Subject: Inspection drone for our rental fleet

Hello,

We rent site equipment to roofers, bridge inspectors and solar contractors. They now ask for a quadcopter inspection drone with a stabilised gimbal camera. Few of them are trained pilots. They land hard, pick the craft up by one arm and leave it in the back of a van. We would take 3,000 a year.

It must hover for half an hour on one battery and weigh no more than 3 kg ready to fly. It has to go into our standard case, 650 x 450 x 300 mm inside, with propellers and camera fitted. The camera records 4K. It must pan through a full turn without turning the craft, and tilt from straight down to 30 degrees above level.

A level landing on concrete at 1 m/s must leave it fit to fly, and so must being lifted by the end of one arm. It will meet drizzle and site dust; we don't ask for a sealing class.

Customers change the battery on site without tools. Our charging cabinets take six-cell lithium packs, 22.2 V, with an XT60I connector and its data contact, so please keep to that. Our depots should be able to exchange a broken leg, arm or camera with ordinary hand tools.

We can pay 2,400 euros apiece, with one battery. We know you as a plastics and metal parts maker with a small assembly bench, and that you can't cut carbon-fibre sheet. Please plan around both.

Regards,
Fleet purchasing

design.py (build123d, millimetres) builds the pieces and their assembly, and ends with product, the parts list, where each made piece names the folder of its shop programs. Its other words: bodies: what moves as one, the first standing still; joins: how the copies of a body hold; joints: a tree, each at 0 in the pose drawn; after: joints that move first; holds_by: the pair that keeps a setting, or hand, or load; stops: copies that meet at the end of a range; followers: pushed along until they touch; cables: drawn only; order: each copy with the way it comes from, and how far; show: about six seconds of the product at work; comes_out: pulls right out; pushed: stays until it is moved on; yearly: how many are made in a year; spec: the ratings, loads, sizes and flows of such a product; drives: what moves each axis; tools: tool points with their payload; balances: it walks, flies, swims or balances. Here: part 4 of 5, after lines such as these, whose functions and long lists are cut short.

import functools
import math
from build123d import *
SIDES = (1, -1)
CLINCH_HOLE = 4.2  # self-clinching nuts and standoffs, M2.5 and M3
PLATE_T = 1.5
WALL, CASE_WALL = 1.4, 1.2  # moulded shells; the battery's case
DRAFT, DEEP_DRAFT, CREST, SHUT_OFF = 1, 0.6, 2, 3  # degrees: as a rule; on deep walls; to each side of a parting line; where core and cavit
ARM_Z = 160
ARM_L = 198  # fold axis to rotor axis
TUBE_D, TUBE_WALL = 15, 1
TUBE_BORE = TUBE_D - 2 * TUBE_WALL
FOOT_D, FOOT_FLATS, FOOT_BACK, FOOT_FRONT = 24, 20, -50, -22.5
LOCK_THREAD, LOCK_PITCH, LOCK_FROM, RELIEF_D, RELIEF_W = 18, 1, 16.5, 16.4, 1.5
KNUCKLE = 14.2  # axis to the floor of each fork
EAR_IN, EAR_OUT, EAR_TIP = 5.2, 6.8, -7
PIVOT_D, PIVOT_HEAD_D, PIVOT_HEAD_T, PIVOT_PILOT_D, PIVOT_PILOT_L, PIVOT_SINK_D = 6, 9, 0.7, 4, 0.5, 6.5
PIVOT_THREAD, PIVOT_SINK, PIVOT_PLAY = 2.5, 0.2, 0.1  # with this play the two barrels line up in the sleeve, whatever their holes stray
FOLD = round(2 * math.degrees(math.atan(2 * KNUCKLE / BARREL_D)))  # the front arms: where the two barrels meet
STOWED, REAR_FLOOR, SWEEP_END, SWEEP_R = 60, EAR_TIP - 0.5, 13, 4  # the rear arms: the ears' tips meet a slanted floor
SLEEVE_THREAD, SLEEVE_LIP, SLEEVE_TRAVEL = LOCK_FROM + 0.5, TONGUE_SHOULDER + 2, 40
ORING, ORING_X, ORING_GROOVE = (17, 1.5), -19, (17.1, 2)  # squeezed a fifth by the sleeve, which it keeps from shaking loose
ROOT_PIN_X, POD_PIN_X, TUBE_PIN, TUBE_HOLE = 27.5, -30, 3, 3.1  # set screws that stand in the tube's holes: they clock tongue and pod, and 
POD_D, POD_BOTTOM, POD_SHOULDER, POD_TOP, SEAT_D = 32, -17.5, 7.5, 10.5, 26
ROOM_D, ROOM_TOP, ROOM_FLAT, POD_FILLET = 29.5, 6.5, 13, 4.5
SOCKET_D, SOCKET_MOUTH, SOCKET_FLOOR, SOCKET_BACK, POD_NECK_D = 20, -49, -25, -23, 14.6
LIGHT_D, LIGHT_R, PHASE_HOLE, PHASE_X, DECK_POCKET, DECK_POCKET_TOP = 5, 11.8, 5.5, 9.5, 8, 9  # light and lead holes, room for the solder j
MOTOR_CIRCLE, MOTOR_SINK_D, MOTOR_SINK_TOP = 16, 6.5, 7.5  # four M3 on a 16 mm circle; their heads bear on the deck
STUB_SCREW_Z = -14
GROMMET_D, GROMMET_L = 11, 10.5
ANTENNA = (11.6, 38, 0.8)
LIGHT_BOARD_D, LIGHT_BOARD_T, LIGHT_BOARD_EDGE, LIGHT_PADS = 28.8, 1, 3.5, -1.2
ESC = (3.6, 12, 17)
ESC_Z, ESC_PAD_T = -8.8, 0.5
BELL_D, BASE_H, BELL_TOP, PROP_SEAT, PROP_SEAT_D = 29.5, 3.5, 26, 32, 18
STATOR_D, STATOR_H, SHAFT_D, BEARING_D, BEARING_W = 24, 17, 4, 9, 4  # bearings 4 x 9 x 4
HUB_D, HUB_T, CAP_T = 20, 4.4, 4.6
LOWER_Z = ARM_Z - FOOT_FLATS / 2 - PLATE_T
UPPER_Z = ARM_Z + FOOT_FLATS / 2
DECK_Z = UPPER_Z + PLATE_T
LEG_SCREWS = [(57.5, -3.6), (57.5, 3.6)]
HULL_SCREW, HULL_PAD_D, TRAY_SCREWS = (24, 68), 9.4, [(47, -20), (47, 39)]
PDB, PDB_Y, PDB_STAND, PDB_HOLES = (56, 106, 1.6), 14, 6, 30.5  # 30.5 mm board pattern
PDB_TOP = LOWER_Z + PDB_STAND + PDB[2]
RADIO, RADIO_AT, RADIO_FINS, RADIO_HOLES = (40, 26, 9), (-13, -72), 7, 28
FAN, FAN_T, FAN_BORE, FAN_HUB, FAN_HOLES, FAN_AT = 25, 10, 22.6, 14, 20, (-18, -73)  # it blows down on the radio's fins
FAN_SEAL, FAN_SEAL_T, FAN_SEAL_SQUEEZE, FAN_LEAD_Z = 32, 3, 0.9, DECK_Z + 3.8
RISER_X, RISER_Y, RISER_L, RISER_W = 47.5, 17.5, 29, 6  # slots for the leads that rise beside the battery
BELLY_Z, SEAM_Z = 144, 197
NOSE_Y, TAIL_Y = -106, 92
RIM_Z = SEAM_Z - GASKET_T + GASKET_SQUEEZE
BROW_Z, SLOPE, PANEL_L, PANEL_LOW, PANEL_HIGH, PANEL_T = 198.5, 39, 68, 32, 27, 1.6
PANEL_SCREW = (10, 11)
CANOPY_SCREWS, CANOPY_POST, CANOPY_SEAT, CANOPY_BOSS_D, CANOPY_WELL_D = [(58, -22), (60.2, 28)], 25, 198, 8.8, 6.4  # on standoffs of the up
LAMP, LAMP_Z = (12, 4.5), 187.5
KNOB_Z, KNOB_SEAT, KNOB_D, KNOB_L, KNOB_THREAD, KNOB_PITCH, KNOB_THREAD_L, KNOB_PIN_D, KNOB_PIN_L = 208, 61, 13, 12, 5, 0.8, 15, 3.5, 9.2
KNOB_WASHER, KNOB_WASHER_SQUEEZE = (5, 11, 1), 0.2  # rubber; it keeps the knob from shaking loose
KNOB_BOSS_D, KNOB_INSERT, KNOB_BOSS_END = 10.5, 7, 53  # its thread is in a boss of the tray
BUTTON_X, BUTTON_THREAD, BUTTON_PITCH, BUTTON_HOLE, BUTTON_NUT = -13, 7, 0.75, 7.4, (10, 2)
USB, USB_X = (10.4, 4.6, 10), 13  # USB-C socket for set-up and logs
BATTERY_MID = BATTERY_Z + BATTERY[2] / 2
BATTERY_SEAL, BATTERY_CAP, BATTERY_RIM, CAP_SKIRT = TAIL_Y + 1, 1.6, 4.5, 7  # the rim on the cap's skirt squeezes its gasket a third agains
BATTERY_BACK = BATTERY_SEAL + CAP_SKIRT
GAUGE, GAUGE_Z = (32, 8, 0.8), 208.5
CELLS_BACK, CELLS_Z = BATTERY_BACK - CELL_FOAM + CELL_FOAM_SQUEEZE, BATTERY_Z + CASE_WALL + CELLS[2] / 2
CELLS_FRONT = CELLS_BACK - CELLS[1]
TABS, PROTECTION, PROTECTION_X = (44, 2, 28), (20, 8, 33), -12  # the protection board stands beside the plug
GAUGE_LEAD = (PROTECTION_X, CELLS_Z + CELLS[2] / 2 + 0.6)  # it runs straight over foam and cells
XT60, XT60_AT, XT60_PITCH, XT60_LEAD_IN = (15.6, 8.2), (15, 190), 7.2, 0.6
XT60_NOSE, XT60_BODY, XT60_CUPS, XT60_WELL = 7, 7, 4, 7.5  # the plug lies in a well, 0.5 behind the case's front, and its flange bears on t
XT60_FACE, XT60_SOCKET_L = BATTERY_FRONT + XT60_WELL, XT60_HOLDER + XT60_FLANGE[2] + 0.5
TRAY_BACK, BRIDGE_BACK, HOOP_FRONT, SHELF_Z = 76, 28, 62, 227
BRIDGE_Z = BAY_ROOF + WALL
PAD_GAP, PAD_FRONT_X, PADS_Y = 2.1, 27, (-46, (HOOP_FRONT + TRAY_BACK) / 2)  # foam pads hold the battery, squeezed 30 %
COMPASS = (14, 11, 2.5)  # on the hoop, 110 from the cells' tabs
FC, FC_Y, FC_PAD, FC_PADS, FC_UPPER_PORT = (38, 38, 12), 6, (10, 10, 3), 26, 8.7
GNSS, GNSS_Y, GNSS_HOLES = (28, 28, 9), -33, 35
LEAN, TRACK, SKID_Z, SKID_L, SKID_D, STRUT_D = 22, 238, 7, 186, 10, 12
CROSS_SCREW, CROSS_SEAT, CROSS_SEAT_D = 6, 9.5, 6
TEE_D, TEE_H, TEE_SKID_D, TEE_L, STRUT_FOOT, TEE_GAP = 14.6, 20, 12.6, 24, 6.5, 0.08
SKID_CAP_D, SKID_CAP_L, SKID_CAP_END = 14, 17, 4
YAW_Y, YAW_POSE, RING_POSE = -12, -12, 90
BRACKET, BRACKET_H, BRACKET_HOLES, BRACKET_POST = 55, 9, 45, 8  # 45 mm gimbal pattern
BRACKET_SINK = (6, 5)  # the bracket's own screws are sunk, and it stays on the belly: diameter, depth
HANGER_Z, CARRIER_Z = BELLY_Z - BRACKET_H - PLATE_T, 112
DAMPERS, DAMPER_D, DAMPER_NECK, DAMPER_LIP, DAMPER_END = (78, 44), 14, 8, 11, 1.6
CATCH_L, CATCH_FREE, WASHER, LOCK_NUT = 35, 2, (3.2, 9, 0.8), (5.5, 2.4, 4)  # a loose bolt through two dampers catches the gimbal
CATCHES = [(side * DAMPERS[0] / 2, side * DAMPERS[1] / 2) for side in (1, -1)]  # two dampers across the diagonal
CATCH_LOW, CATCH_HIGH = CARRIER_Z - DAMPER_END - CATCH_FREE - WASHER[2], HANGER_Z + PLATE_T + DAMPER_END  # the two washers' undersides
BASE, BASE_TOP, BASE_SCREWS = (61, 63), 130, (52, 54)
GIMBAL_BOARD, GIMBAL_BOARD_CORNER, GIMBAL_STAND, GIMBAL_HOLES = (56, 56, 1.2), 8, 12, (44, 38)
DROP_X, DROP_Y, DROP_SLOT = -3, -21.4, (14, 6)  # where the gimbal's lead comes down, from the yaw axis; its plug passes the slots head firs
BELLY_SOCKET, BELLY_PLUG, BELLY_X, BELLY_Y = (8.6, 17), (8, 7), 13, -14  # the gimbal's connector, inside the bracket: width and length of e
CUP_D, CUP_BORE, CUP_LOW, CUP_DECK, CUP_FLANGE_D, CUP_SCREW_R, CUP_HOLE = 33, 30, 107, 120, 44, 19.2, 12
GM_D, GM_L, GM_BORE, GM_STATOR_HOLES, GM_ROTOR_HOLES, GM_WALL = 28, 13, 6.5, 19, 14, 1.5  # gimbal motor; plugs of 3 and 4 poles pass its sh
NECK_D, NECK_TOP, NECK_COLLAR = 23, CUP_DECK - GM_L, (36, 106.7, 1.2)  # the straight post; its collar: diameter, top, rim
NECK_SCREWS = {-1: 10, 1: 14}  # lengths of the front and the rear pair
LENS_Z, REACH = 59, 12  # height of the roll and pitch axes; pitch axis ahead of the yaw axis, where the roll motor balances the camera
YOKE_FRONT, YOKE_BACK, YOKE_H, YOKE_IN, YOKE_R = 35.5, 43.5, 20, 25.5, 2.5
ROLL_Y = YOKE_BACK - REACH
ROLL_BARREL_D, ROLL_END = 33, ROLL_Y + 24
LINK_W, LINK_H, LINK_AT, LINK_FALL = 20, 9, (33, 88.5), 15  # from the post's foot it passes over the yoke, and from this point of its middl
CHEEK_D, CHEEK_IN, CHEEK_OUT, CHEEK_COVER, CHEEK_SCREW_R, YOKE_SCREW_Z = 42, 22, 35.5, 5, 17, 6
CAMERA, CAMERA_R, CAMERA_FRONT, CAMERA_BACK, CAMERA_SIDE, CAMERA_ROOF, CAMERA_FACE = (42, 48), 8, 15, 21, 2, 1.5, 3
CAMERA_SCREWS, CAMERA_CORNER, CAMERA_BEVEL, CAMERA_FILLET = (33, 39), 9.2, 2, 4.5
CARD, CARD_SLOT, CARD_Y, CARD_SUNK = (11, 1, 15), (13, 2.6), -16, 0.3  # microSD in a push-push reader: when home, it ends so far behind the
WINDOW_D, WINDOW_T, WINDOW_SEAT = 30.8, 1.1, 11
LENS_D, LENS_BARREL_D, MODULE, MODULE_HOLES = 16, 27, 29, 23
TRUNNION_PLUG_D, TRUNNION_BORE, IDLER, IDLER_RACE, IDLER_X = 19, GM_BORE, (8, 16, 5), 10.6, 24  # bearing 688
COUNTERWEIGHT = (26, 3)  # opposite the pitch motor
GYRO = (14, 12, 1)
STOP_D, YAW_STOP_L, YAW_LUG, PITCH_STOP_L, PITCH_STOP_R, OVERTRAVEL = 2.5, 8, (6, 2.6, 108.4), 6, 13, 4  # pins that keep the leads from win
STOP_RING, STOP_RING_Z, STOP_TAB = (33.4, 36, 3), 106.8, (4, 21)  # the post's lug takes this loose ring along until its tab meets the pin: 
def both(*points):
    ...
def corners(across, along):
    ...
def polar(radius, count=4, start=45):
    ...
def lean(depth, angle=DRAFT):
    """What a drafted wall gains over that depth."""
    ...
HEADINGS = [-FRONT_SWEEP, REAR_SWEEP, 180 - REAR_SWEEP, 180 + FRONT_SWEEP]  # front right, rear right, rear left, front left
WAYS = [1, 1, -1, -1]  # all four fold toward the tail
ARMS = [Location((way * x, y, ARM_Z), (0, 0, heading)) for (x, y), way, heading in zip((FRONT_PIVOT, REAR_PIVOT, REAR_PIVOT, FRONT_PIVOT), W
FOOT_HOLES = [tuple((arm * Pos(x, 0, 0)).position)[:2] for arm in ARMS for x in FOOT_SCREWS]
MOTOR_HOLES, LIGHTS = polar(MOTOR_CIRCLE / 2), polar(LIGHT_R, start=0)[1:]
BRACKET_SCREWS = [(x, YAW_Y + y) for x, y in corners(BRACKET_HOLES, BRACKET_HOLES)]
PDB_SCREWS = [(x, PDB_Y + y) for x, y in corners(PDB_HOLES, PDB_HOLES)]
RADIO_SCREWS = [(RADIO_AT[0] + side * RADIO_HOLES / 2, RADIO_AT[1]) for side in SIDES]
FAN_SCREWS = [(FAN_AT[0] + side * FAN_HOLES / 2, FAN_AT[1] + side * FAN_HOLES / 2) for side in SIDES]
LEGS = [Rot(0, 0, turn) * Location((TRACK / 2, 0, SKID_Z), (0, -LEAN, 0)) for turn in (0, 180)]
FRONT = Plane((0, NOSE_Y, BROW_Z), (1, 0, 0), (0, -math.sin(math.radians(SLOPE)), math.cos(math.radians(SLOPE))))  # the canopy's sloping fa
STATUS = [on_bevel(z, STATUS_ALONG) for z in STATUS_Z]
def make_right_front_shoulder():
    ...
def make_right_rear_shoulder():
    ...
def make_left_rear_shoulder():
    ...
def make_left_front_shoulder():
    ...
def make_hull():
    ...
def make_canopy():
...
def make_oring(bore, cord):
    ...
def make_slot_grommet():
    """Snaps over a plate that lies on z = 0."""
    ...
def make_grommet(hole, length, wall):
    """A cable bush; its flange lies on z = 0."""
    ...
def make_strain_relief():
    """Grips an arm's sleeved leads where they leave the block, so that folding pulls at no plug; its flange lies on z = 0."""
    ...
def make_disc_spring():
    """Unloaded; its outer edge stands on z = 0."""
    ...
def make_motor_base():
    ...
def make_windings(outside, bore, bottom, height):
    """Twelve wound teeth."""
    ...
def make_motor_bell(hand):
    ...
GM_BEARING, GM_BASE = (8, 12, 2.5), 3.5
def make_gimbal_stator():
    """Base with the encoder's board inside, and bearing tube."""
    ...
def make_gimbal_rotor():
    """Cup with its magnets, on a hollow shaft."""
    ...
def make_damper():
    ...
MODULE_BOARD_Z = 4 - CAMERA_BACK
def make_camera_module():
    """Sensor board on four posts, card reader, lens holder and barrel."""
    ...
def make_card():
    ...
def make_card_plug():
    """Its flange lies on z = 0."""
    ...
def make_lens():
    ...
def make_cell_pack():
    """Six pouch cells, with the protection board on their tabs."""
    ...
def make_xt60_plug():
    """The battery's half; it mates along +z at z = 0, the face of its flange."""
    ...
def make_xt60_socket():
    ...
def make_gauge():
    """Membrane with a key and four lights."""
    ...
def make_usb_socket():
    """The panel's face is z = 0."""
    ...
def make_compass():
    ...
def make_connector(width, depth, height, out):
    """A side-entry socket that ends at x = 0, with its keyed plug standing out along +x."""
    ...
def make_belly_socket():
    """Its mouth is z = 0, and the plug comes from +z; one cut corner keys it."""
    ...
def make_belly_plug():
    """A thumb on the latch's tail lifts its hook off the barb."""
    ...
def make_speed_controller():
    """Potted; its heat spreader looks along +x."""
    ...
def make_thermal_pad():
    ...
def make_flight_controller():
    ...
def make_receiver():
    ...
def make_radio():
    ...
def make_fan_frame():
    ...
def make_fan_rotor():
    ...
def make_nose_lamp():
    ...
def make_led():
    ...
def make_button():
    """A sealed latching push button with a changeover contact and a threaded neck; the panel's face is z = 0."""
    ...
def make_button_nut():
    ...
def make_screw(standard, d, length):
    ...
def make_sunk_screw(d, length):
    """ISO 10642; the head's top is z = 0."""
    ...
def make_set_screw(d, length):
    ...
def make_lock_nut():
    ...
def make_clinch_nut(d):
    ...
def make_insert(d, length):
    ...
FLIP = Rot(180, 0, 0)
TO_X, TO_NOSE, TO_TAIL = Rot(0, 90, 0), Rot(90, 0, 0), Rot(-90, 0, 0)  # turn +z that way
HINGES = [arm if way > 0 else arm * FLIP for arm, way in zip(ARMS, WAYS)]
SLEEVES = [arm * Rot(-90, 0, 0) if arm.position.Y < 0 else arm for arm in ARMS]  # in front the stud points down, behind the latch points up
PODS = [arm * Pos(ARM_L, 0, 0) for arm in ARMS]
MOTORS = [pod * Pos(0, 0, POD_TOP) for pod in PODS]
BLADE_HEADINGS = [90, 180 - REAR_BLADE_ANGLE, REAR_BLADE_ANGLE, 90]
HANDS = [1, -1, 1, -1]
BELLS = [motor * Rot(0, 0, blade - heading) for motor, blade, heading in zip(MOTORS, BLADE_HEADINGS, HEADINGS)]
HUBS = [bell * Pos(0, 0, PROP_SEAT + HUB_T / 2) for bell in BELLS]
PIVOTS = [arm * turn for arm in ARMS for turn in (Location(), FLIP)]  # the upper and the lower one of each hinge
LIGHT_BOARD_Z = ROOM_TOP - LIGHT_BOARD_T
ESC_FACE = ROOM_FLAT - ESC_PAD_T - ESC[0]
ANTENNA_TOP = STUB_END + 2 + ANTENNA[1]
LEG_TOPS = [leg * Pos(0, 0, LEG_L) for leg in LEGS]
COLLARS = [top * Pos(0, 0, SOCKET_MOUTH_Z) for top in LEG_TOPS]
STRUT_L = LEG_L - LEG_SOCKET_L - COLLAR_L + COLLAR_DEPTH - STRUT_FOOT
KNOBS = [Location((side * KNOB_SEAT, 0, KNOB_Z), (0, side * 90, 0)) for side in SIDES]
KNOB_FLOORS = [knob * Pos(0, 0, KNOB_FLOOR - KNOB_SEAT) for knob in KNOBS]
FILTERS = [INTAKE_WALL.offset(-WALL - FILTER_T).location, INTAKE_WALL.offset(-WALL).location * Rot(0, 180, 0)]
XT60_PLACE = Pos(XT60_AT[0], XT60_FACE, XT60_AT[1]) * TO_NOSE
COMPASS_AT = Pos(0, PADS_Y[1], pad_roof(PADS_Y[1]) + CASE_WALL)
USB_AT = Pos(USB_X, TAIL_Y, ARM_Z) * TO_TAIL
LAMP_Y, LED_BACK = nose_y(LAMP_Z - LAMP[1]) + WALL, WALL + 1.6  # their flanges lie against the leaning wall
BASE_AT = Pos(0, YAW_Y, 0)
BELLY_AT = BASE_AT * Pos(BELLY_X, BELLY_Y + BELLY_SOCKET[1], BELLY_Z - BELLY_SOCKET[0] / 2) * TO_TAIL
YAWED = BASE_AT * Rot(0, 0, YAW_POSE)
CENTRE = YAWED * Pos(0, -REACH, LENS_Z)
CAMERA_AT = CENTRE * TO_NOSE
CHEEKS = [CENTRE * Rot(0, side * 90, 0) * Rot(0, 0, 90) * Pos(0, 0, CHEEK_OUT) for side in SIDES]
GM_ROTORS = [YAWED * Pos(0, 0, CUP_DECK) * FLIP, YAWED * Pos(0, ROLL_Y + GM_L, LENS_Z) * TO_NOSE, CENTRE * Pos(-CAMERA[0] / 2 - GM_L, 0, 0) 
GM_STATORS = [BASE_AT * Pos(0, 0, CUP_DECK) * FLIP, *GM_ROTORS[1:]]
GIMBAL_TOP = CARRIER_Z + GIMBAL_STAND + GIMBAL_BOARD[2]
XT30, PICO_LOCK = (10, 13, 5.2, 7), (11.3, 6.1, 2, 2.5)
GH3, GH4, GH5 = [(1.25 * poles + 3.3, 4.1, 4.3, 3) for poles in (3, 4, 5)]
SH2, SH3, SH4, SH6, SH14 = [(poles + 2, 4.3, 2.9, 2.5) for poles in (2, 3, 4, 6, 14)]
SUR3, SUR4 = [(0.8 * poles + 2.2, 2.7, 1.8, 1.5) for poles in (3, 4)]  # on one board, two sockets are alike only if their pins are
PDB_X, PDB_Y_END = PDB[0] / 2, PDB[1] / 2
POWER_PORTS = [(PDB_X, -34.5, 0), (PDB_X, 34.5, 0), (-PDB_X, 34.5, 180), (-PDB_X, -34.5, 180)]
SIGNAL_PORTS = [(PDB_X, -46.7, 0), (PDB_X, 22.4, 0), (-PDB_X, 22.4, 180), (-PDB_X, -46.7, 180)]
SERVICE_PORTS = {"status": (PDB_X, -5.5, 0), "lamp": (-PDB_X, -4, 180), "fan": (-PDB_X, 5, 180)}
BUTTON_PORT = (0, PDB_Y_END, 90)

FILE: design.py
FC_PORT, RADIO_PORT, GIMBAL_OUTLET = (PDB_X, 8.5, 0), (-13, -PDB_Y_END, -90), (DROP_X, -33, -90)
BATTERY_PADS, DATA_PAD = [(XT60_AT[0] - side * XT60_PITCH / 2, -46) for side in SIDES], (XT60_AT[0], -50.6)  # plus, minus; the pack's data line
YAW_PORT, GIMBAL_INLET = (0, -12, 90), (10.5, DROP_Y, 180)
MOTOR_PORTS = {"roll": [(side * 3.5, 12, -90) for side in SIDES], "pitch": [(-12, side * 3.5, 0) for side in SIDES]}  # phases, encoder
CAMERA_PORTS = {"gyro": (12, 4, 180), "camera": (12, -4, 180)}
GYRO_AT = CAMERA_AT * Pos(0, CAMERA[1] / 2 - CAMERA_ROOF, -4) * Rot(90, 0, 0)


def on_pdb(port):
    return Location((port[0], PDB_Y + port[1], PDB_TOP), (0, 0, port[2]))


def on_gimbal_board(port):
    return BASE_AT * Location((port[0], port[1], GIMBAL_TOP), (0, 0, port[2]))


def at(points, z, place=Location(), turn=Location()):
    return [place * Pos(x, y, z) * turn for x, y in points]


# Each kind of screw: its standard, thread and length, and its places by what it fastens. Those that go into metal take threadlocker, unless they pass through PC-ABS, which it cracks:
# the screws of tray, hull, canopy and bracket have a nylon patch instead, as have the mount screws.
SCREWS = {
    "Screw M3x6": (("ISO7380", 3, 6), {
        "block below": at(FOOT_HOLES, LOWER_Z, turn=FLIP), "block above": at(FOOT_HOLES, DECK_Z), "radio": at(RADIO_SCREWS, LOWER_Z, turn=FLIP), "power board": at(PDB_SCREWS, PDB_TOP),
        "tray": at(both(*TRAY_SCREWS), DECK_Z + 2), "gimbal board": at(corners(*GIMBAL_HOLES), GIMBAL_TOP, BASE_AT),
        **{f"motor {k}": at(MOTOR_HOLES, MOTOR_SINK_TOP, pod, FLIP) for k, pod in enumerate(PODS, 1)}}),
    "Screw M3x8": (("ISO7380", 3, 8), {"hull": at(both(HULL_SCREW), BELLY_Z + 1.5, turn=FLIP), "canopy": at(both(*CANOPY_SCREWS), CANOPY_SEAT)}),
    "Screw M3x12": (("ISO4762", 3, 12), {
        **{f"propeller {k}": at(prop_holes(hand), HUB_T / 2 + CAP_T - CAP_SINK, hub) for k, (hub, hand) in enumerate(zip(HUBS, HANDS), 1)},
        **{f"leg {k}": [collar * Pos(CROSS_SEAT, 0, CROSS_SCREW) * TO_X] for k, collar in enumerate(COLLARS, 1)},
        "bracket": at(BRACKET_SCREWS, BELLY_Z - BRACKET_H + BRACKET_SINK[1], turn=FLIP)}),
    "Pivot screw": (("ISO10642", PIVOT_THREAD, 5), {f"pivots {k}": [arm * turn * Pos(0, 0, PIVOT_SCREW_Z) for turn in (Location(), FLIP)] for k, arm in enumerate(ARMS, 1)}),
    "Set screw": (("ISO4026", 3, 3), {
        **{f"tube {k}": [hinge * Pos(ROOT_PIN_X, 0, TUBE_D / 2)] for k, hinge in enumerate(HINGES, 1)},
        **{f"pod {k}": [pod * Pos(POD_PIN_X, 0, 0) * turn * Pos(0, 0, TUBE_BORE / 2 + 3.2) for turn in (TO_NOSE, TO_TAIL)] for k, pod in enumerate(PODS, 1)}}),
    "Catch bolt": (("ISO7380", 3, CATCH_L), {"catch": at(CATCHES, CATCH_LOW, BASE_AT, FLIP)}),
    "Mount screw": (("ISO4762", 3, 6), {"mount": at(MOUNT_HOLES, HANGER_Z, BASE_AT, FLIP)}),
    "Screw M3x30": (("ISO4762", 3, 30), {"leg sockets": at(both(*LEG_SCREWS), DECK_Z)}),
    "Screw M2.5x14": (("ISO7380", 2.5, 14), {"fan": at(FAN_SCREWS, DECK_Z + FAN_T)}),
    "Screw M2x4": (("ISO7045", 2, 4), {
        **{f"{axis} stator": at(polar(GM_STATOR_HOLES / 2), -GM_WALL, stator, FLIP) for axis, stator in zip(("yaw", "roll", "pitch"), GM_STATORS)},
        **{f"{axis} rotor": at(polar(GM_ROTOR_HOLES / 2), GM_L + wall, rotor) for axis, rotor, wall in zip(("roll", "pitch"), GM_ROTORS[1:], (GM_WALL, CAMERA_SIDE))},
        "cup": at(CUP_SCREWS, CARRIER_Z, BASE_AT, FLIP), "module": at(corners(MODULE_HOLES, MODULE_HOLES), -CAMERA_BACK - PLATE_T, CAMERA_AT, FLIP)}),
    **{f"Screw M2x{length}": (("ISO7045", 2, length), {"yaw rotor": at([(x, y) for x, y in polar(GM_ROTOR_HOLES / 2) if y * end > 0], neck_seat(end), YAWED, FLIP)}) for end, length in NECK_SCREWS.items()},
    "Screw M2x6": (("ISO7045", 2, 6), {"camera back": at(corners(*CAMERA_SCREWS), -CAMERA_BACK - PLATE_T, CAMERA_AT, FLIP)}),
    "Screw ST2.2": (("TAPPING", 2.2, 9.5), {
        **{f"stub {k}": [pod * Pos(0, side * pod_radius(STUB_SCREW_Z + 2), STUB_SCREW_Z) * Rot(-side * 90, 0, 0) for side in SIDES] for k, pod in enumerate(PODS, 1)},
        "panel": at(both(PANEL_SCREW), PANEL_T, FRONT.location), "receiver": at(both((GNSS_HOLES / 2, GNSS_Y)), SHELF_Z + PLATE_T),
        "socket": [Pos(x, XT60_POST_END - WASHER[2], z) * TO_NOSE for x, z in XT60_POST_AT],
        "plug": [Pos(x, XT60_FACE, z) * TO_NOSE for x, z in XT60_POST_AT],
        "bezel": at(BEZEL_SCREWS, CAMERA_FRONT - CAMERA_FACE, CAMERA_AT, FLIP), "base cover": at(corners(*BASE_SCREWS), CARRIER_Z, BASE_AT, FLIP),
        "roll cover": at(both((ROLL_SCREW_X, 0)), ROLL_END + PLATE_T, YAWED * Pos(0, 0, LENS_Z) * TO_TAIL),
        "idler arm": [CENTRE * Pos(YOKE_SPLIT + YOKE_SCREW_GRIP, y, z) * TO_X for y, z in YOKE_SCREWS],
        **{f"cheek {k}": at([(0, side * CHEEK_SCREW_R) for side in SIDES], CHEEK_SCREW_SEAT, place) for k, place in enumerate(CHEEKS, 1)}}),
}


def screws(kind):
    (standard, *size), uses = SCREWS[kind]
    screw = make_sunk_screw(*size) if standard == "ISO10642" else make_set_screw(*size) if standard == "ISO4026" else make_screw(standard, *size)
    return [place * screw for places in uses.values() for place in places]


def copies(places, piece):
    return [place * piece for place in places]


if __name__ == "__main__":
    assembly = Compound(children=[
        Location() * make_hull(),  # Hull-1
        ARMS[0] * make_right_front_shoulder(),  # Right front shoulder-1
        ARMS[1] * make_right_rear_shoulder(),  # Right rear shoulder-1
        ARMS[2] * make_left_rear_shoulder(),  # Left rear shoulder-1
        ARMS[3] * make_left_front_shoulder(),  # Left front shoulder-1
        Location() * make_canopy(),  # Canopy-1
        FRONT.location * make_front_panel(),  # Front panel-1
        *copies(FILTERS, make_intake_filter()),  # Intake filter
        Location() * make_air_duct(),  # Air duct-1
        Pos(0, 0, RIM_Z) * make_gasket(),  # Gasket-1
        *copies(KNOBS, make_knob()),  # Knob
        *copies([knob * Pos(0, 0, KNOB_BOSS_END - KNOB_SEAT) for knob in KNOBS], make_insert(KNOB_THREAD, KNOB_INSERT)),  # Insert M5
        *copies(KNOB_FLOORS, make_ring(*KNOB_WASHER)),  # Knob washer
        *copies(at(both(*CANOPY_SCREWS), UPPER_Z), make_ring(3, CLINCH_HOLE, CANOPY_POST)),  # Canopy standoff
        Pos(0, LAMP_Y, LAMP_Z) * TO_NOSE * make_nose_lamp(),  # Nose lamp-1
        *copies([face.offset(-LED_BACK).location for face in STATUS], make_led()),  # Status LED
        Pos(BUTTON_X, TAIL_Y, ARM_Z) * TO_TAIL * make_button(),  # Safety button-1
        Pos(BUTTON_X, TAIL_Y - WALL - lean(RIM_Z - ARM_Z + BUTTON_NUT[0] / 4, DEEP_DRAFT), ARM_Z) * TO_NOSE * make_button_nut(),  # Button nut-1
        USB_AT * make_usb_socket(),  # USB socket-1
        Pos(0, 0, LOWER_Z) * make_lower_plate(),  # Lower plate-1
        Pos(0, 0, UPPER_Z) * make_upper_plate(),  # Upper plate-1
        *copies(at(BRACKET_SCREWS + both(HULL_SCREW), LOWER_Z + PLATE_T) + at(both(*TRAY_SCREWS), UPPER_Z, turn=FLIP), make_clinch_nut(3)),  # Clinch nut M3
        *copies(at(FAN_SCREWS, UPPER_Z, turn=FLIP), make_clinch_nut(2.5)),  # Clinch nut M2.5
        *copies(at(PDB_SCREWS, LOWER_Z), make_ring(3, CLINCH_HOLE, PDB_STAND)),  # Short standoff
        *copies([Rot(0, 0, turn) * Pos(0, 0, LOWER_Z + PLATE_T) for turn in (0, 180)], make_leg_block()),  # Leg block
        *copies(at(both((RISER_X, RISER_Y)), UPPER_Z), make_slot_grommet()),  # Slot grommet
        Pos(0, PDB_Y, LOWER_Z + PDB_STAND) * make_power_board(),  # Power board-1
        *copies(map(on_pdb, POWER_PORTS), make_connector(*XT30)),  # Power connector
        *copies(map(on_pdb, SIGNAL_PORTS), make_connector(*GH4)),  # Latching connector
        on_pdb(RADIO_PORT) * make_connector(*GH5),  # Radio connector-1
        on_pdb(BUTTON_PORT) * make_connector(*GH3),  # Button connector-1
        *copies([on_pdb(GIMBAL_OUTLET), on_gimbal_board(GIMBAL_INLET)], make_connector(*PICO_LOCK)),  # Gimbal connector
        on_pdb(SERVICE_PORTS["fan"]) * make_connector(*SH2),  # Connector 2-1
        *copies([on_pdb(SERVICE_PORTS["lamp"]), *[on_gimbal_board(phases) for phases, _ in MOTOR_PORTS.values()]], make_connector(*SH3)),  # Connector 3
        *copies([on_pdb(SERVICE_PORTS["status"]), on_gimbal_board(CAMERA_PORTS["camera"])], make_connector(*SH4)),  # Connector 4
        *copies([on_gimbal_board(encoder) for _, encoder in MOTOR_PORTS.values()], make_connector(*SUR3)),  # Encoder connector
        on_gimbal_board(CAMERA_PORTS["gyro"]) * make_connector(*SUR4),  # Gyro connector-1
        on_gimbal_board(YAW_PORT) * make_connector(*SH6),  # Connector 6-1
        on_pdb(FC_PORT) * make_connector(*SH14),  # Connector 14-1
        Pos(*RADIO_AT, LOWER_Z + PLATE_T) * make_radio(),  # Radio-1
        Pos(*FAN_AT, DECK_Z) * make_fan_frame(),  # Fan frame-1
        Pos(*FAN_AT, DECK_Z) * make_fan_rotor(),  # Fan rotor-1
        Pos(*FAN_AT, DECK_Z) * make_fan_seal(),  # Fan seal-1
        Location() * make_tray(),  # Tray-1
        XT60_PLACE * make_xt60_socket(),  # Battery socket-1
        *copies([Pos(x, XT60_POST_END, z) * TO_NOSE for x, z in XT60_POST_AT] + at(CATCHES, CATCH_LOW, BASE_AT) + at(CATCHES, CATCH_HIGH, BASE_AT), make_ring(*WASHER)),  # Large washer
        *copies(at(corners(FC_PADS, FC_PADS), BRIDGE_Z, Pos(0, FC_Y, 0)) + [seat.location for seat in PAD_SEATS], make_damping_pad()),  # Damping pad
        Pos(0, FC_Y, BRIDGE_Z + FC_PAD[2]) * make_flight_controller(),  # Flight controller-1
        Pos(0, GNSS_Y, SHELF_Z) * make_receiver(),  # Satellite receiver-1
        COMPASS_AT * make_compass(),  # Compass-1
        Location() * make_battery_case(),  # Battery case-1
        Location() * make_battery_cap(),  # Battery cap-1
        Pos(0, BATTERY_SEAL, BATTERY_MID) * TO_NOSE * make_battery_gasket(),  # Battery gasket-1
        Pos(0, BATTERY_BACK + BATTERY_CAP, GAUGE_Z) * TO_TAIL * make_gauge(),  # Charge gauge-1
        Pos(0, CELLS_BACK, CELLS_Z) * make_cell_pack(),  # Cell pack-1
        Pos(0, BATTERY_BACK, CELLS_Z) * TO_NOSE * make_cell_pad(),  # Cell pad-1
        *copies([Pos(x, CELLS_FRONT, z) * TO_NOSE for x, z in CELL_STOPS], make_cell_stop()),  # Cell stop
        XT60_PLACE * make_xt60_plug(),  # Battery plug-1
        *copies(HINGES[::3], make_hinge_block()),  # Hinge block
        *copies(HINGES[1:3], make_rear_hinge_block()),  # Rear hinge block
        *copies([arm * Pos(ORING_X, 0, 0) * TO_X for arm in ARMS], make_oring(*ORING)),  # Sleeve ring
        *copies([arm * Pos(FOOT_BACK, 0, 0) * TO_X * FLIP for arm in ARMS], make_strain_relief()),  # Block grommet
        *copies(HINGES, make_hinge_tongue()),  # Hinge tongue
        *copies([pivot * Pos(0, 0, EAR_OUT) for pivot in PIVOTS], make_hinge_bush()),  # Hinge bush
        *copies(PIVOTS, make_hinge_pivot()),  # Hinge pivot
        *copies([pivot * Pos(0, 0, PIVOT_NECK - PIVOT_HEAD_T) for pivot in PIVOTS], make_pivot_liner()),  # Pivot liner
        *copies([pivot * Pos(0, 0, EAR_IN) * FLIP for pivot in PIVOTS], make_disc_spring()),  # Disc spring
        *copies(SLEEVES, make_lock_sleeve()),  # Lock sleeve
        *copies(HINGES, make_arm_tube()),  # Arm tube
        *copies(PODS[::3], make_pod()),  # Pod
        *copies(PODS[1:3], make_rear_pod()),  # Rear pod
        *copies([pod * Pos(SOCKET_FLOOR, 0, 0) * TO_X * FLIP for pod in PODS], make_grommet(GROMMET_D, GROMMET_L, 0.7)),  # Pod grommet
        *copies([pod * Pos(PHASE_X, 0, ROOM_TOP) * FLIP for pod in PODS], make_grommet(PHASE_HOLE, POD_TOP - ROOM_TOP, 0.5)),  # Phase grommet
        *copies([pod * Pos(0, 0, POD_SHOULDER) for pod in PODS], make_light_ring()),  # Light ring
        *copies([pod * Pos(0, 0, LIGHT_BOARD_Z) for pod in PODS], make_light_board()),  # Light board
        *copies([pod * Pos(ROOM_FLAT - ESC_PAD_T / 2, 0, ESC_Z) for pod in PODS], make_thermal_pad()),  # Thermal pad
        *copies([pod * Pos(ESC_FACE + ESC[0] / 2, 0, ESC_Z) for pod in PODS], make_speed_controller()),  # Speed controller
        *copies(PODS, make_stub()),  # Stub
        *copies([pod * Location(Plane((-ANTENNA[2] / 2, 0, ANTENNA_TOP - ANTENNA[1] / 2), (0, 1, 0), (1, 0, 0))) for pod in PODS], make_antenna_board()),  # Antenna board
        *copies(MOTORS, make_motor_base()),  # Motor base
        *copies(MOTORS, make_windings(STATOR_D, BEARING_D + 2, BASE_H + 0.7, STATOR_H + 1.6)),  # Motor windings
        *copies([motor * Pos(0, 0, z) for motor in MOTORS for z in (1, BELL_TOP - 3 - BEARING_W)], make_ring(SHAFT_D + 0.02, BEARING_D, BEARING_W)),  # Motor bearing
        *copies(BELLS[0::2], make_motor_bell(1)),  # Motor bell CCW
        *copies(BELLS[1::2], make_motor_bell(-1)),  # Motor bell CW
        *copies(HUBS[0::2], make_propeller_ccw()),  # Propeller CCW
        *copies(HUBS[1::2], make_propeller_cw()),  # Propeller CW
        *copies([hub * Pos(0, 0, HUB_T / 2) * Rot(0, 0, 0 if hand > 0 else 90) for hub, hand in zip(HUBS, HANDS)], make_propeller_cap()),  # Propeller cap
        *copies(LEG_TOPS, make_leg_socket()),  # Leg socket
        *copies(COLLARS, make_leg_collar()),  # Leg collar
        *copies([leg * Pos(0, 0, STRUT_FOOT) for leg in LEGS], make_tube(STRUT_D, STRUT_L)),  # Strut
        *copies(LEGS, make_tee()),  # Tee
        *copies([leg * TO_TAIL * Pos(0, 0, -SKID_L / 2) for leg in LEGS], make_tube(SKID_D, SKID_L)),  # Skid
        *copies([leg * turn * Pos(0, 0, SKID_L / 2 + SKID_CAP_END - SKID_CAP_L) for leg in LEGS for turn in (TO_NOSE, TO_TAIL)], make_skid_cap()),  # Skid cap
        BASE_AT * Pos(0, 0, BELLY_Z - BRACKET_H) * make_gimbal_bracket(),  # Gimbal bracket-1
        BELLY_AT * make_belly_socket(),  # Belly socket-1
        BELLY_AT * make_belly_plug(),  # Belly plug-1
        BASE_AT * Pos(0, 0, HANGER_Z) * make_hanger_plate(),  # Hanger plate-1
        *copies(at(corners(*DAMPERS), CARRIER_Z, BASE_AT), make_damper()),  # Damper
        *copies(at(CATCHES, CATCH_HIGH + WASHER[2], BASE_AT), make_lock_nut()),  # Catch nut
        BASE_AT * Pos(0, 0, CARRIER_Z) * make_carrier_plate(),  # Carrier plate-1
        *copies(at(corners(*GIMBAL_HOLES), CARRIER_Z, BASE_AT), make_ring(3, CLINCH_HOLE, GIMBAL_STAND)),  # Long standoff
        BASE_AT * Pos(0, 0, CARRIER_Z + GIMBAL_STAND) * make_gimbal_board(),  # Gimbal board-1
        BASE_AT * Pos(0, 0, CARRIER_Z + PLATE_T) * make_base_cover(),  # Base cover-1
        BASE_AT * make_yaw_cup(),  # Yaw cup-1
        BASE_AT * Pos(*YAW_STOP, YAW_LUG[2] + 0.5) * make_disc(STOP_D, YAW_STOP_L, 0.25),  # Yaw stop-1
        *copies(GM_STATORS, make_gimbal_stator()),  # Gimbal stator
        *copies(GM_STATORS, make_windings(22, GM_BEARING[1] + 1.6, GM_BASE + 0.4, 5.4)),  # Gimbal windings
        *copies([stator * Pos(0, 0, z) for stator in GM_STATORS for z in (GM_BASE, GM_L - 3.5 - GM_BEARING[2])], make_ring(GM_BEARING[0] + 0.02, *GM_BEARING[1:])),  # Gimbal motor bearing
        *copies(GM_ROTORS, make_gimbal_rotor()),  # Gimbal rotor
        YAWED * make_yaw_arm(),  # Yaw arm-1
        YAWED * Plane.YZ.offset(-LINK_W / 2).location * Pos(0, LINK_AT[1]) * make_link_cover(),  # Link cover-1
        BASE_AT * Pos(0, 0, STOP_RING_Z) * Rot(0, 0, RING_POSE) * make_stop_ring(),  # Stop ring-1
        YAWED * Pos(0, ROLL_END, LENS_Z) * TO_TAIL * make_roll_cover(),  # Roll cover-1
        CENTRE * make_yoke(),  # Yoke-1
        CENTRE * make_idler_arm(),  # Idler arm-1
        *copies(CHEEKS, make_cheek_cover()),  # Cheek cover
        CHEEKS[0] * Pos(0, 0, CHEEK_ROOM - COUNTERWEIGHT[1]) * make_counterweight(),  # Counterweight-1
        CENTRE * TO_X * Pos(0, 0, IDLER_X) * make_ring(IDLER_RACE + 0.1, *IDLER[1:]),  # Idler outer ring-1
        CENTRE * TO_X * Pos(0, 0, IDLER_X) * make_ring(IDLER[0], IDLER_RACE, IDLER[2]),  # Idler inner ring-1

        CENTRE * TO_X * make_trunnion(),  # Trunnion-1
        CENTRE * TO_X * Pos(0, 0, TRUNNION_END) * make_grommet(TRUNNION_BORE, TRUNNION_END - TRUNNION_FOOT, 0.3),  # Trunnion grommet-1
        CAMERA_AT * make_camera_housing(),  # Camera housing-1
        CAMERA_AT * Pos(TRUNNION_FOOT - 0.5, 0, -PITCH_STOP_R) * TO_X * make_disc(STOP_D, PITCH_STOP_L, 0.25),  # Pitch stop-1
        CAMERA_AT * Pos(0, 0, -CAMERA_BACK - PLATE_T) * make_camera_back(),  # Camera back-1
        CAMERA_AT * Pos(0, CARD_Y, CARD_SUNK - CAMERA_BACK) * make_card(),  # Memory card-1
        CAMERA_AT * Pos(0, CARD_Y, -CAMERA_BACK - PLATE_T) * make_card_plug(),  # Card plug-1
        CAMERA_AT * Pos(0, 0, CAMERA_FRONT) * make_bezel(),  # Bezel-1
        CAMERA_AT * Pos(0, 0, CAMERA_FRONT + WINDOW_SEAT) * make_disc(WINDOW_D, WINDOW_T),  # Window-1
        CAMERA_AT * make_camera_module(),  # Camera module-1
        CAMERA_AT * Pos(0, 0, CAMERA_FRONT + WINDOW_SEAT - 5) * make_lens(),  # Lens-1
        GYRO_AT * make_gyro_board(),  # Gyro board-1
        *screws("Screw M3x6"),  # Screw M3x6
        *screws("Screw M3x8"),  # Screw M3x8
        *screws("Screw M3x12"),  # Screw M3x12
        *screws("Pivot screw"),  # Pivot screw
        *screws("Set screw"),  # Set screw
        *screws("Catch bolt"),  # Catch bolt
        *screws("Mount screw"),  # Mount screw
        *screws("Screw M3x30"),  # Screw M3x30
        *screws("Screw M2.5x14"),  # Screw M2.5x14
        *screws("Screw M2x4"),  # Screw M2x4
        *screws("Screw M2x10"),  # Screw M2x10
        *screws("Screw M2x14"),  # Screw M2x14
        *screws("Screw M2x6"),  # Screw M2x6
        *screws("Screw ST2.2"),  # Screw ST2.2
    ])


# ---------------------------------------------------------------- product
def spot(place, x=0, y=0, z=0):
    return [round(v, 3) for v in (place * Pos(x, y, z)).position]


def way(place, x=0, y=0, z=1):
    return [round(v, 5) for v in (place * Pos(x, y, z)).position - place.position]


def each(piece, *numbers):
    return [f"{piece}-{n}" for n in numbers]


def pair(piece, k):
    return each(piece, 2 * k - 1, 2 * k)


def screwed(*uses):
    """The screws that fasten these things, each with its place."""
    found = []
    for kind, (_, by_use) in SCREWS.items():
        listed = [(use, place) for use, places in by_use.items() for place in places]
        found += [(f"{kind}-{n}", place) for n, (use, place) in enumerate(listed, 1) if use in uses]
    return found


def names(*uses):
    return [name for name, _ in screwed(*uses)]


def put(what, direction=None, travel=30, **more):
    step = {"put": [what] if isinstance(what, str) else what, **more}
    return {**step, "from": direction, "travel": travel} if direction else step


def drive_in(use, travel=30):
    """A step for each direction from which that thing's screws go in."""
    steps = {}
    for name, place in screwed(use):
        steps.setdefault(tuple(way(place)), []).append(name)
    return [put(some, list(direction), travel) for direction, some in steps.items()]


def made(folder, material, finish, **more):
    return {"folder": folder, "material": material, "finish": finish, **more}


def bought(name, material, finish, grams, **more):
    return {"bought": name, "material": material, "finish": finish, "grams": grams, **more}


def tapped(d, pitch, points, z0, z1):
    return [{"male": False, "d": d, "pitch": pitch, "from": [x, y, z0], "to": [x, y, z1]} for x, y in points]


def lead(d, finish, *course):
    """A cable along straight runs between (body, point) corners, each corner rounded to 3.3 diameters."""
    points = [Vector(*point) for _, point in course]
    runs = [(b - a).normalized() for a, b in zip(points, points[1:])]
    through = [[course[0][0], points[0], runs[0]]]
    for (body, _), point, before, after in zip(course[1:], points[1:], runs, runs[1:]):
        reach = 3.3 * d * math.tan(math.radians(before.get_angle(after)) / 2)
        through += [[body, point - before * reach, before], [body, point + after * reach, after]] if reach > 0.4 else [[body, point, (before + after).normalized()]]
    through.append([course[-1][0], points[-1], runs[-1]])
    return {"d": d, "finish": finish, "through": [[body, [round(v, 2) for v in point], [round(v, 3) for v in run]] for body, point, run in through]}


def along(body, place, *points):
    return [(body, spot(place, *point)) for point in points]


def in_frame(*points):
    return [("frame", point) for point in points]


def from_plug(place, size, clear, aside=0):
    """A lead's start at a plug's back, and its first corner."""
    return along("frame", place, (size[3], aside, size[2] / 2), (size[3] + clear, aside, size[2] / 2))


UP, DOWN = [0, 0, 1], [0, 0, -1]
FOUR = (1, 2, 3, 4)
POWER_LEAD, PHASE_LEAD, GIMBAL_LEAD = 2.3, 1.8, 1.1  # over the insulation: AWG 18 and AWG 20 in silicone; three or four cores in PTFE
RED, BLACK, WHITE, GREY = "red rubber", "black rubber", "white plastic", "grey plastic"


def arm_leads(k):
    """Supply, signal, light and antenna leads through hinge and tube, and the three phases in the pod."""
    arm, pod, side, body = ARMS[k - 1], PODS[k - 1], WAYS[k - 1], f"arm {k}"
    power, signal = on_pdb(POWER_PORTS[k - 1]), on_pdb(SIGNAL_PORTS[k - 1])

    def tube(y, z, lead_in=3.5):  # between the two liners, in one braided sleeve that isn't drawn: folding bends them to 10 radius and pulls at none
        return (along("frame", arm, (FOOT_BACK - lead_in, side * y, z), (-KNUCKLE, side * y, z))
                + along(body, arm, (KNUCKLE, side * y, z), (ARM_L + SOCKET_FLOOR + GROMMET_L + 2, side * y, z)))

    leads = [lead(POWER_LEAD, colour, *from_plug(power, XT30, 5.3 if k in (1, 4) else 2.5, -pole * XT30_PITCH / 2), *tube(0.5, pole * 1.2), *along(body, pod, (2, pole * 4.4, -3), (ESC_FACE, pole * 4.4, -3)))
             for pole, colour in ((1, RED), (-1, BLACK))]
    leads.append(lead(1.2, WHITE, *from_plug(signal, GH4, 4, side), *tube(-1.9, 0), *along(body, pod, (2, -side * 4.4, -7), (ESC_FACE, -side * 4.4, -7))))
    leads.append(lead(1.2, GREY, *from_plug(signal, GH4, 4, -side), *tube(-1.9, 1.3), *along(body, pod, (0, LIGHT_PADS, 1.3), (0, LIGHT_PADS, LIGHT_BOARD_Z))))
    port, face, low = RADIO_AT[0] + side * (16 if k in (1, 4) else 9), RADIO_AT[1] + RADIO[1] / 2, LOWER_Z + 4.5
    run = [(port, face, low), (port, face + 5, low), (side * 34, face + 8, low), (side * 35, -32, low + 2)] if k in (1, 4) else [(port, face, low), (port, face + 9, low), (side * 32, face + 11, low), (side * 39, -24, low - 0.5), (side * 39, 36, low)]
    leads.append(lead(1.1, BLACK, *in_frame(*run), *tube(-1.9, -1.3, 6), *along(body, pod, (0, -side * 1.9, -1.3), (0, -side * 1.9, ANTENNA_TOP))))
    beside = ESC_FACE - PHASE_LEAD / 2
    for (x, y), lane in zip(polar(PHASE_LEAD / math.sqrt(3), 3, 60), (1.9, 0, -1.9)):  # down to the controller's lower end, where an iron reaches
        x += PHASE_X
        leads.append(lead(PHASE_LEAD, BLACK, *along(body, pod, (beside, lane, -14), (beside, lane, 1), (x, y, ROOM_TOP - 1.5), (x, y, POD_TOP + BASE_H + 0.7))))
    return leads


def body_leads():
    port = {name: on_pdb(place) for name, place in SERVICE_PORTS.items()}
    rise = RISER_X - PDB_X - SH4[3]
    leads = []
    for (x, y), d, colour in zip([*BATTERY_PADS, DATA_PAD], (3.2, 3.2, 1.2), (RED, BLACK, WHITE)):  # their loop lets the socket float
        leads.append(lead(d, colour, *in_frame((x, XT60_FACE - XT60_SOCKET_L, XT60_AT[1]), (x, -78, XT60_AT[1]), (x, -78, 162), (x, PDB_Y + y - 9, 162), (x, PDB_Y + y, PDB_TOP))))
    cups, board = XT60_FACE + XT60_BODY + XT60_CUPS / 2, PROTECTION_X + PROTECTION[0] / 2
    for (x, _), d, colour, start, turn in zip([*BATTERY_PADS, DATA_PAD], (3.2, 3.2, 1.2), (RED, BLACK, WHITE), (2, -2, 0.5), (14, -13, 17.5)):  # soft leads: no knock on the plug reaches board or cells
        leads.append(lead(d, colour, *along("battery", Pos(0, cups, XT60_AT[1]), (x, 0, start), (x, 0, turn), (board, 0, turn))))
    (x, over), y = GAUGE_LEAD, CELLS_FRONT - TABS[1] - PROTECTION[1] / 2
    leads.append(lead(0.8, GREY, *along("battery", Pos(x, 0, 0), (0, BATTERY_BACK + BATTERY_CAP, over), (0, y + 2, over), (0, y, CELLS_Z + PROTECTION[2] / 2))))
    leads.append(lead(2, GREY, *from_plug(on_pdb(RADIO_PORT), GH5, 0)[:1], *in_frame((RADIO_PORT[0], RADIO_AT[1] + RADIO[1] / 2, PDB_TOP + GH5[2] / 2))))
    lugs, loop = TAIL_Y - 13.5, UPPER_Z - 2.5  # the button's lead has a loop of slack, so that a knock on the tail pulls at no plug
    leads.append(lead(1.2, GREY, *from_plug(on_pdb(BUTTON_PORT), GH3, lugs - PDB_Y - PDB_Y_END - GH3[3]), *in_frame((0, lugs, loop), (BUTTON_X, lugs, loop), (BUTTON_X, lugs, ARM_Z + 1))))
    fc_z, fc_y, fc_side = BRIDGE_Z + FC_PAD[2] + 5, PDB_Y + FC_PORT[1], FC[0] / 2 + 2
    for d, colour, aside in ((1.2, RED, -3.4), (1.2, BLACK, -2.1), (2.4, GREY, 0)):  # 5 V, its return, and the signals
        course = in_frame((RISER_X, fc_y + aside, 180), (RISER_X - 1, FC_Y + 4 + aside, fc_z), (fc_side, FC_Y + 4 + aside, fc_z))
        leads.append(lead(d, colour, *from_plug(on_pdb(FC_PORT), SH14, rise, aside), *course))
    course = in_frame((USB_X, 64, 164.5), (30, fc_y + 5, 164.5), (RISER_X, fc_y + 5, 164.5), (RISER_X, fc_y + 5, 180), (RISER_X - 1, FC_Y + 9, fc_z), (fc_side, FC_Y + 9, fc_z))
    leads.append(lead(1.6, BLACK, *along("frame", USB_AT, (0, 0, -USB[2]), (0, 0, -USB[2] - 5)), *course))
    upper, compass = BRIDGE_Z + FC_PAD[2] + FC_UPPER_PORT, COMPASS_AT.position.Z + COMPASS[2] / 2
    leads.append(lead(1.8, GREY, *in_frame((0, FC_Y - FC[1] / 2 - 2, upper), (0, GNSS_Y + GNSS[1] / 2, upper))))
    leads.append(lead(1.4, GREY, *in_frame((0, FC_Y + FC[1] / 2, upper), (0, BRIDGE_BACK + 4, upper), (0, 44, BRIDGE_Z + 0.8), (0, 54, BRIDGE_Z + 0.8), (0, 60, compass), (0, PADS_Y[1] - COMPASS[1] / 2, compass))))
    y = PDB_Y + SERVICE_PORTS["fan"][1]
    leads.append(lead(1.4, RED, *from_plug(port["fan"], SH4, rise), *in_frame((-RISER_X, y, 181), (-RISER_X, -60, 181), (-41, FAN_AT[1], FAN_LEAD_Z), (FAN_AT[0] - FAN / 2, FAN_AT[1], FAN_LEAD_Z))))
    y = PDB_Y + SERVICE_PORTS["lamp"][1]
    leads.append(lead(1.4, WHITE, *from_plug(port["lamp"], SH4, rise), *in_frame((-RISER_X, y, 178), (-RISER_X - 2, -66, 178), (-38, -92, LAMP_Z), (0, -92, LAMP_Z), (0, LAMP_Y + 4, LAMP_Z))))
    for aside, face in zip((1.5, 0, -1.5), STATUS):
        y, z = PDB_Y + SERVICE_PORTS["status"][1] + aside, 179.5 + aside
        leads.append(lead(1.2, GREY, *from_plug(port["status"], SH4, rise, aside), *in_frame((RISER_X, y, z), (RISER_X, -58, z), (36, -72, z)), *along("frame", face.location, (0, 0, -16), (1.25, 0, -LED_BACK - 4))))
    return leads


def gimbal_leads():
    """From the power board by the connector under the belly to the gimbal's board, then through the hollow shafts, plug first."""
    level, drop, fall, pair_gap = GIMBAL_TOP + SH3[2] / 2, YAW_Y + DROP_Y, ROLL_END - 5, 0.7

    def plug(port):
        small = port in (CAMERA_PORTS["gyro"], *[encoder for _, encoder in MOTOR_PORTS.values()])
        return from_plug(on_gimbal_board(port), SUR3 if small else SH3, 0)[:1]

    def down(port, lane):
        x, y = polar(1.4, 1, math.degrees(math.atan2(port[1], port[0])))[0]
        return (plug(port) + along("frame", BASE_AT, (x, y, level), (x, y, CUP_DECK))
                + along("yaw arm", YAWED, (x, y, NECK_TOP), (x, y, 99), (lane / 2, 10, 97), (lane, 19, LINK_AT[1]), (lane, *LINK_AT), (lane, fall, link_z(fall)), (lane, fall, LENS_Z + 12)))

    def through_roll(side, z):
        middle, x = (YOKE_FRONT + YOKE_BACK) / 2, side * pair_gap
        return (along("yaw arm", YAWED, (x, fall, LENS_Z + z), (x, ROLL_Y + GM_L, LENS_Z + z))
                + along("yoke", CENTRE, (x, YOKE_BACK + 2, z), (x, middle, z), (side * 31, middle, z), (side * 31, 22, z)))

    def into_camera(z):
        return through_roll(1, z) + along("yoke", CENTRE, (33.8, 12, z), (33.8, 0, z), (TRUNNION_END + 0.5, 0, z)) + along("camera", CAMERA_AT, (TRUNNION_FOOT, z, 0), (12.5, z, 0))

    def to_belly(colour, aside):
        x, z = DROP_X + aside, BELLY_AT.position.Z + aside
        course = in_frame((x, drop, PDB_TOP + PICO_LOCK[2] / 2), (x, drop, z), (BELLY_X, drop, z), (BELLY_X, YAW_Y + BELLY_Y, z))
        return lead(1.2, colour, *from_plug(on_pdb(GIMBAL_OUTLET), PICO_LOCK, 0, aside)[:1], *course)

    def from_belly(colour, aside):  # a turn of slack in the bracket crosses the dampers, and lets the gimbal come down far enough for a hand to reach the latch
        turn, front, high, low = 21 + aside, DROP_Y - aside, BELLY_AT.position.Z, BELLY_Z - BRACKET_H + 1.5
        course = along("frame", BASE_AT, (BELLY_X + aside, turn, high), (-BELLY_X - aside, turn, high), (-BELLY_X - aside, front, low), (DROP_X, front, low), (DROP_X, front, GIMBAL_TOP + PICO_LOCK[2] / 2))
        return lead(1.2, colour, *along("frame", BELLY_AT, (aside, 0, BELLY_PLUG[1])), *course, *from_plug(on_gimbal_board(GIMBAL_INLET), PICO_LOCK, 0, aside)[:1])

    return [
        *[half(colour, aside) for half in (to_belly, from_belly) for colour, aside in ((RED, -1.5), (BLACK, 0), (GREY, 1.5))],
        lead(1.3, BLACK, *plug(YAW_PORT), *along("frame", BASE_AT, (0, -3.2, level + 0.6), (0, -4.5, CUP_DECK))),
        *[lead(GIMBAL_LEAD, colour, *down(port, side * 0.6), *along("yaw arm", YAWED, (side * 0.6, fall, LENS_Z + 5), (side * 0.6, ROLL_Y + GM_L, LENS_Z + 5)))
          for port, side, colour in zip(MOTOR_PORTS["roll"], SIDES, (BLACK, GREY))],
        *[lead(GIMBAL_LEAD, colour, *down(port, -2.4 + side * 0.6), *through_roll(-1, side * pair_gap), *along("yoke", CENTRE, (-31.6, GM_D / 2, side * pair_gap)))
          for port, side, colour in zip(MOTOR_PORTS["pitch"], SIDES, (BLACK, GREY))],
        lead(GIMBAL_LEAD, BLACK, *down(CAMERA_PORTS["camera"], 3), *into_camera(-pair_gap), *along("camera", CAMERA_AT, (12.5, -pair_gap, MODULE_BOARD_Z + 1.6))),
        lead(GIMBAL_LEAD, GREY, *down(CAMERA_PORTS["gyro"], 1.8), *into_camera(pair_gap), *along("camera", CAMERA_AT, (12, 11, -4), (4, CAMERA[1] / 2 - CAMERA_ROOF - GYRO[2], -8))),
    ]


def motor_parts(k):
    return [f"Motor base-{k}", f"Motor windings-{k}", *pair("Motor bearing", k)]


def stator_parts(k):
    return [f"Gimbal stator-{k}", f"Gimbal windings-{k}", *pair("Gimbal motor bearing", k)]


PROPELLERS, MOTOR_BELLS = ([f"{piece} {hand}-{n}" for n in (1, 2) for hand in ("CCW", "CW")] for piece in ("Propeller", "Motor bell"))
SHOULDERS = [f"{place} shoulder" for place in ("Right front", "Right rear", "Left rear", "Left front")]
POD_COPIES = ["Pod-1", *each("Rear pod", 1, 2), "Pod-2"]
BLOCKS, FOLDS = ["Hinge block-1", *each("Rear hinge block", 1, 2), "Hinge block-2"], [FOLD, STOWED, STOWED, FOLD]
PDB_SOCKETS = [*each("Power connector", *FOUR), *each("Latching connector", *FOUR), "Radio connector-1", "Button connector-1", "Gimbal connector-1", *[f"Connector {poles}-1" for poles in (2, 3, 4, 14)]]
GIMBAL_SOCKETS = ["Gimbal connector-2", *each("Connector 3", 2, 3), "Connector 4-2", "Connector 6-1", *each("Encoder connector", 1, 2), "Gyro connector-1"]
BAY_PADS = each("Damping pad", *range(5, 5 + len(PAD_SEATS)))
ALONG_ARM = [(heading - blade + 90) % 180 - 90 for heading, blade in zip(HEADINGS, BLADE_HEADINGS)]  # turns that lay the blades along their arms
UNLOCK = 360 * SLEEVE_TRAVEL / LOCK_PITCH
KNOB_FREE, KNOB_OFF = 360 * 6, 360 * 20  # the pin is out of the battery; the knob is off its thread
FULL_THRUST = 13  # newtons a rotor
AIMS = [{"yaw": -85, "pitch": -30}, {"yaw": 90, "pitch": -90}, {"yaw": 12, "pitch": 25, "roll": 30}, {"yaw": -30, "pitch": -20, "roll": -25}]


def arm_steps(k):
    """Each arm is bonded, wired and given its plugs on the bench, and tried there; it goes into the hull, and comes out again, as one."""
    arm = ARMS[k - 1]
    out, back, aside = way(arm, 1, 0, 0), way(arm, -1, 0, 0), [20 * v for v in way(arm, 0, 1, 0)]
    ends = (("upper", 1), ("lower", -1))
    return [
        {"group": f"block {k}", "steps": [put(BLOCKS[k - 1]), put(f"Block grommet-{k}", back, 10), put(f"Sleeve ring-{k}", out, 40)]},
        *[{"group": f"{name} pivot {k}", "steps": [put(pivot), put(liner, [0, 0, -side], 10), put(spring, [0, 0, side], 10)]}
          for pivot, liner, spring, (name, side) in zip(pair("Hinge pivot", k), pair("Pivot liner", k), pair("Disc spring", k), ends)],
        {"group": f"pod {k}", "steps": [put(POD_COPIES[k - 1]), put(f"Pod grommet-{k}", back, 45), put(f"Phase grommet-{k}", DOWN), put(f"Light ring-{k}", UP), put(f"Light board-{k}", DOWN)]},
        {"group": f"stub {k}", "steps": [put(f"Stub-{k}"), put(f"Antenna board-{k}", UP, 55)]},
        {"group": f"arm {k}", "steps": [
            put(f"Hinge tongue-{k}"), put(f"Hinge bush-{2 * k - 1}", UP, 10), put(f"Hinge bush-{2 * k}", DOWN, 10), put(f"Arm tube-{k}", out), *drive_in(f"tube {k}"), put(f"@block {k}", back),
            *[put(f"@{name} pivot {k}", path=[[0, 0, -3 * side], aside]) for name, side in ends], *drive_in(f"pivots {k}"), put(f"Lock sleeve-{k}", out, 200), put(f"@pod {k}", out), *drive_in(f"pod {k}"),
            put([*motor_parts(k), MOTOR_BELLS[k - 1]], UP), *drive_in(f"motor {k}"), put(f"Thermal pad-{k}", DOWN), put(f"Speed controller-{k}", DOWN), put(f"@stub {k}", DOWN), *drive_in(f"stub {k}")]},
        put(f"@arm {k}", out, 50)]


def leg_steps(k):
    leg = LEGS[k - 1]
    return [
        {"group": f"leg {k}", "steps": [
            put(f"Tee-{k}"), put(f"Skid-{k}", way(leg, 0, 1, 0), 120), put(f"Skid cap-{2 * k - 1}", way(leg, 0, -1, 0)), put(f"Skid cap-{2 * k}", way(leg, 0, 1, 0)),
            put(f"Strut-{k}", way(leg)), put(f"Leg collar-{k}", way(leg))]},
        put(f"@leg {k}", way(leg, z=-1)), *drive_in(f"leg {k}")]


AHEAD, BEHIND, RIGHT, LEFT = way(CENTRE, 0, -1, 0), way(CENTRE, 0, 1, 0), way(CENTRE, 1, 0, 0), way(CENTRE, -1, 0, 0)
GIMBAL_STEPS = [
    {"group": "sensor", "steps": [put(["Camera module-1", "Lens-1"]), put("Camera back-1", BEHIND), *drive_in("module")]},
    {"group": "camera", "steps": [
        put("Camera housing-1"), put([*stator_parts(3), "Gimbal rotor-3"], LEFT), *drive_in("pitch rotor", 50), put("Bezel-1", AHEAD), *drive_in("bezel", 45), put("Window-1", AHEAD),
        put("Gyro board-1", BEHIND), put("Pitch stop-1", RIGHT), put("Trunnion-1", RIGHT), put(["Idler outer ring-1", "Idler inner ring-1"], RIGHT, 15), put("Trunnion grommet-1", RIGHT),
        put("@sensor", BEHIND, 60), *drive_in("camera back"), put("Memory card-1", BEHIND, 20), put("Card plug-1", BEHIND, 10)]},
    {"group": "weighted cover", "steps": [put("Cheek cover-1"), put("Counterweight-1", LEFT, 15)]},
    {"group": "yoke", "steps": [
        put("Yoke-1"), put([*stator_parts(2), "Gimbal rotor-2"], BEHIND), *drive_in("roll rotor", 15), put("@camera", RIGHT, 60), *drive_in("pitch stator"),
        put("Idler arm-1", RIGHT), *drive_in("idler arm"), put("@weighted cover", RIGHT), *drive_in("cheek 1"), put("Cheek cover-2", LEFT), *drive_in("cheek 2")]},
    {"group": "gimbal base", "steps": [put("Carrier plate-1"), put(each("Long standoff", *FOUR), DOWN), put("Yaw cup-1", UP), put("Yaw stop-1", UP), *drive_in("cup")]},
    {"group": "gimbal board", "steps": [put("Gimbal board-1"), put(GIMBAL_SOCKETS, UP, 10)]},
    {"group": "gimbal", "steps": [
        put("Yaw arm-1"), put([*stator_parts(1), "Gimbal rotor-1"], UP), *drive_in("yaw rotor", 25), put("@yoke", AHEAD, 50), *drive_in("roll stator"), put("Roll cover-1", BEHIND), *drive_in("roll cover"),
        put("Link cover-1", LEFT, 10), put("Stop ring-1", UP), put("@gimbal base", UP), *drive_in("yaw stator"), put("@gimbal board", UP), *drive_in("gimbal board"), put("Base cover-1", UP), *drive_in("base cover", 15)]},
    {"group": "hung gimbal", "steps": [put("Hanger plate-1"), put(each("Damper", *FOUR), DOWN), put("@gimbal", DOWN)]},
    put("Gimbal bracket-1", DOWN), *drive_in("bracket"), put("Belly plug-1", path=[[0, 9, 0], [0, 0, -30]]), put("@hung gimbal", DOWN), *drive_in("mount"),
    *[put(part, [0, side, 0]) for k, side in enumerate(SIDES, 1) for part in (f"Large washer-{4 + k}", f"Catch nut-{k}")],
    *[step for k, side in enumerate(SIDES, 1) for step in (
        {"group": f"catch {k}", "steps": [put(f"Catch bolt-{k}"), put(f"Large washer-{2 + k}", UP, 40)]}, put(f"@catch {k}", path=[[0, 0, CARRIER_Z - DAMPER_END - CATCH_LOW - CATCH_L - 0.2], [0, 40 * side, 0]]))]]

SHELL, NYLON, ALLOY, CAST = "PC-ABS", "PA6-GF30", "aluminium 6061-T6", "aluminium A380"
FRAME_ALLOY = "aluminium 7075-T6"  # the frame plates are the spring that takes a landing
HARD_CLINCH = {"material": "hardened stainless steel", "finish": "steel"}  # their clinch nuts and standoffs are of the kind for sheet up to 88 HRB
SATIN, CHARCOAL, ANODISED, CARBON = "#222326 paint", "#34363a paint", "black anodised", "#2e3034 plastic"
ROTOR_MOTOR = "brushless outrunner motor 2417, 400 KV, 25 V, 11 A, shaft 4"
GIMBAL_MOTOR = "brushless gimbal motor 2205, 12 V, 0.7 A, hollow shaft, with 14-bit magnetic encoder"
CAMERA_UNIT = "4K camera module 12 V 3 W with lens and microSD recorder"
FAN_UNIT = "axial fan 25 x 25 x 10 with brushless motor, 5 V 0.5 W, 4 m3/h"

product = {
    "name": "Folding inspection quadcopter with gimbal camera",
    "yearly": 3000,
    "balances": True,  # it flies
    "pieces": {
        "Hull": made("hull", SHELL, SATIN),
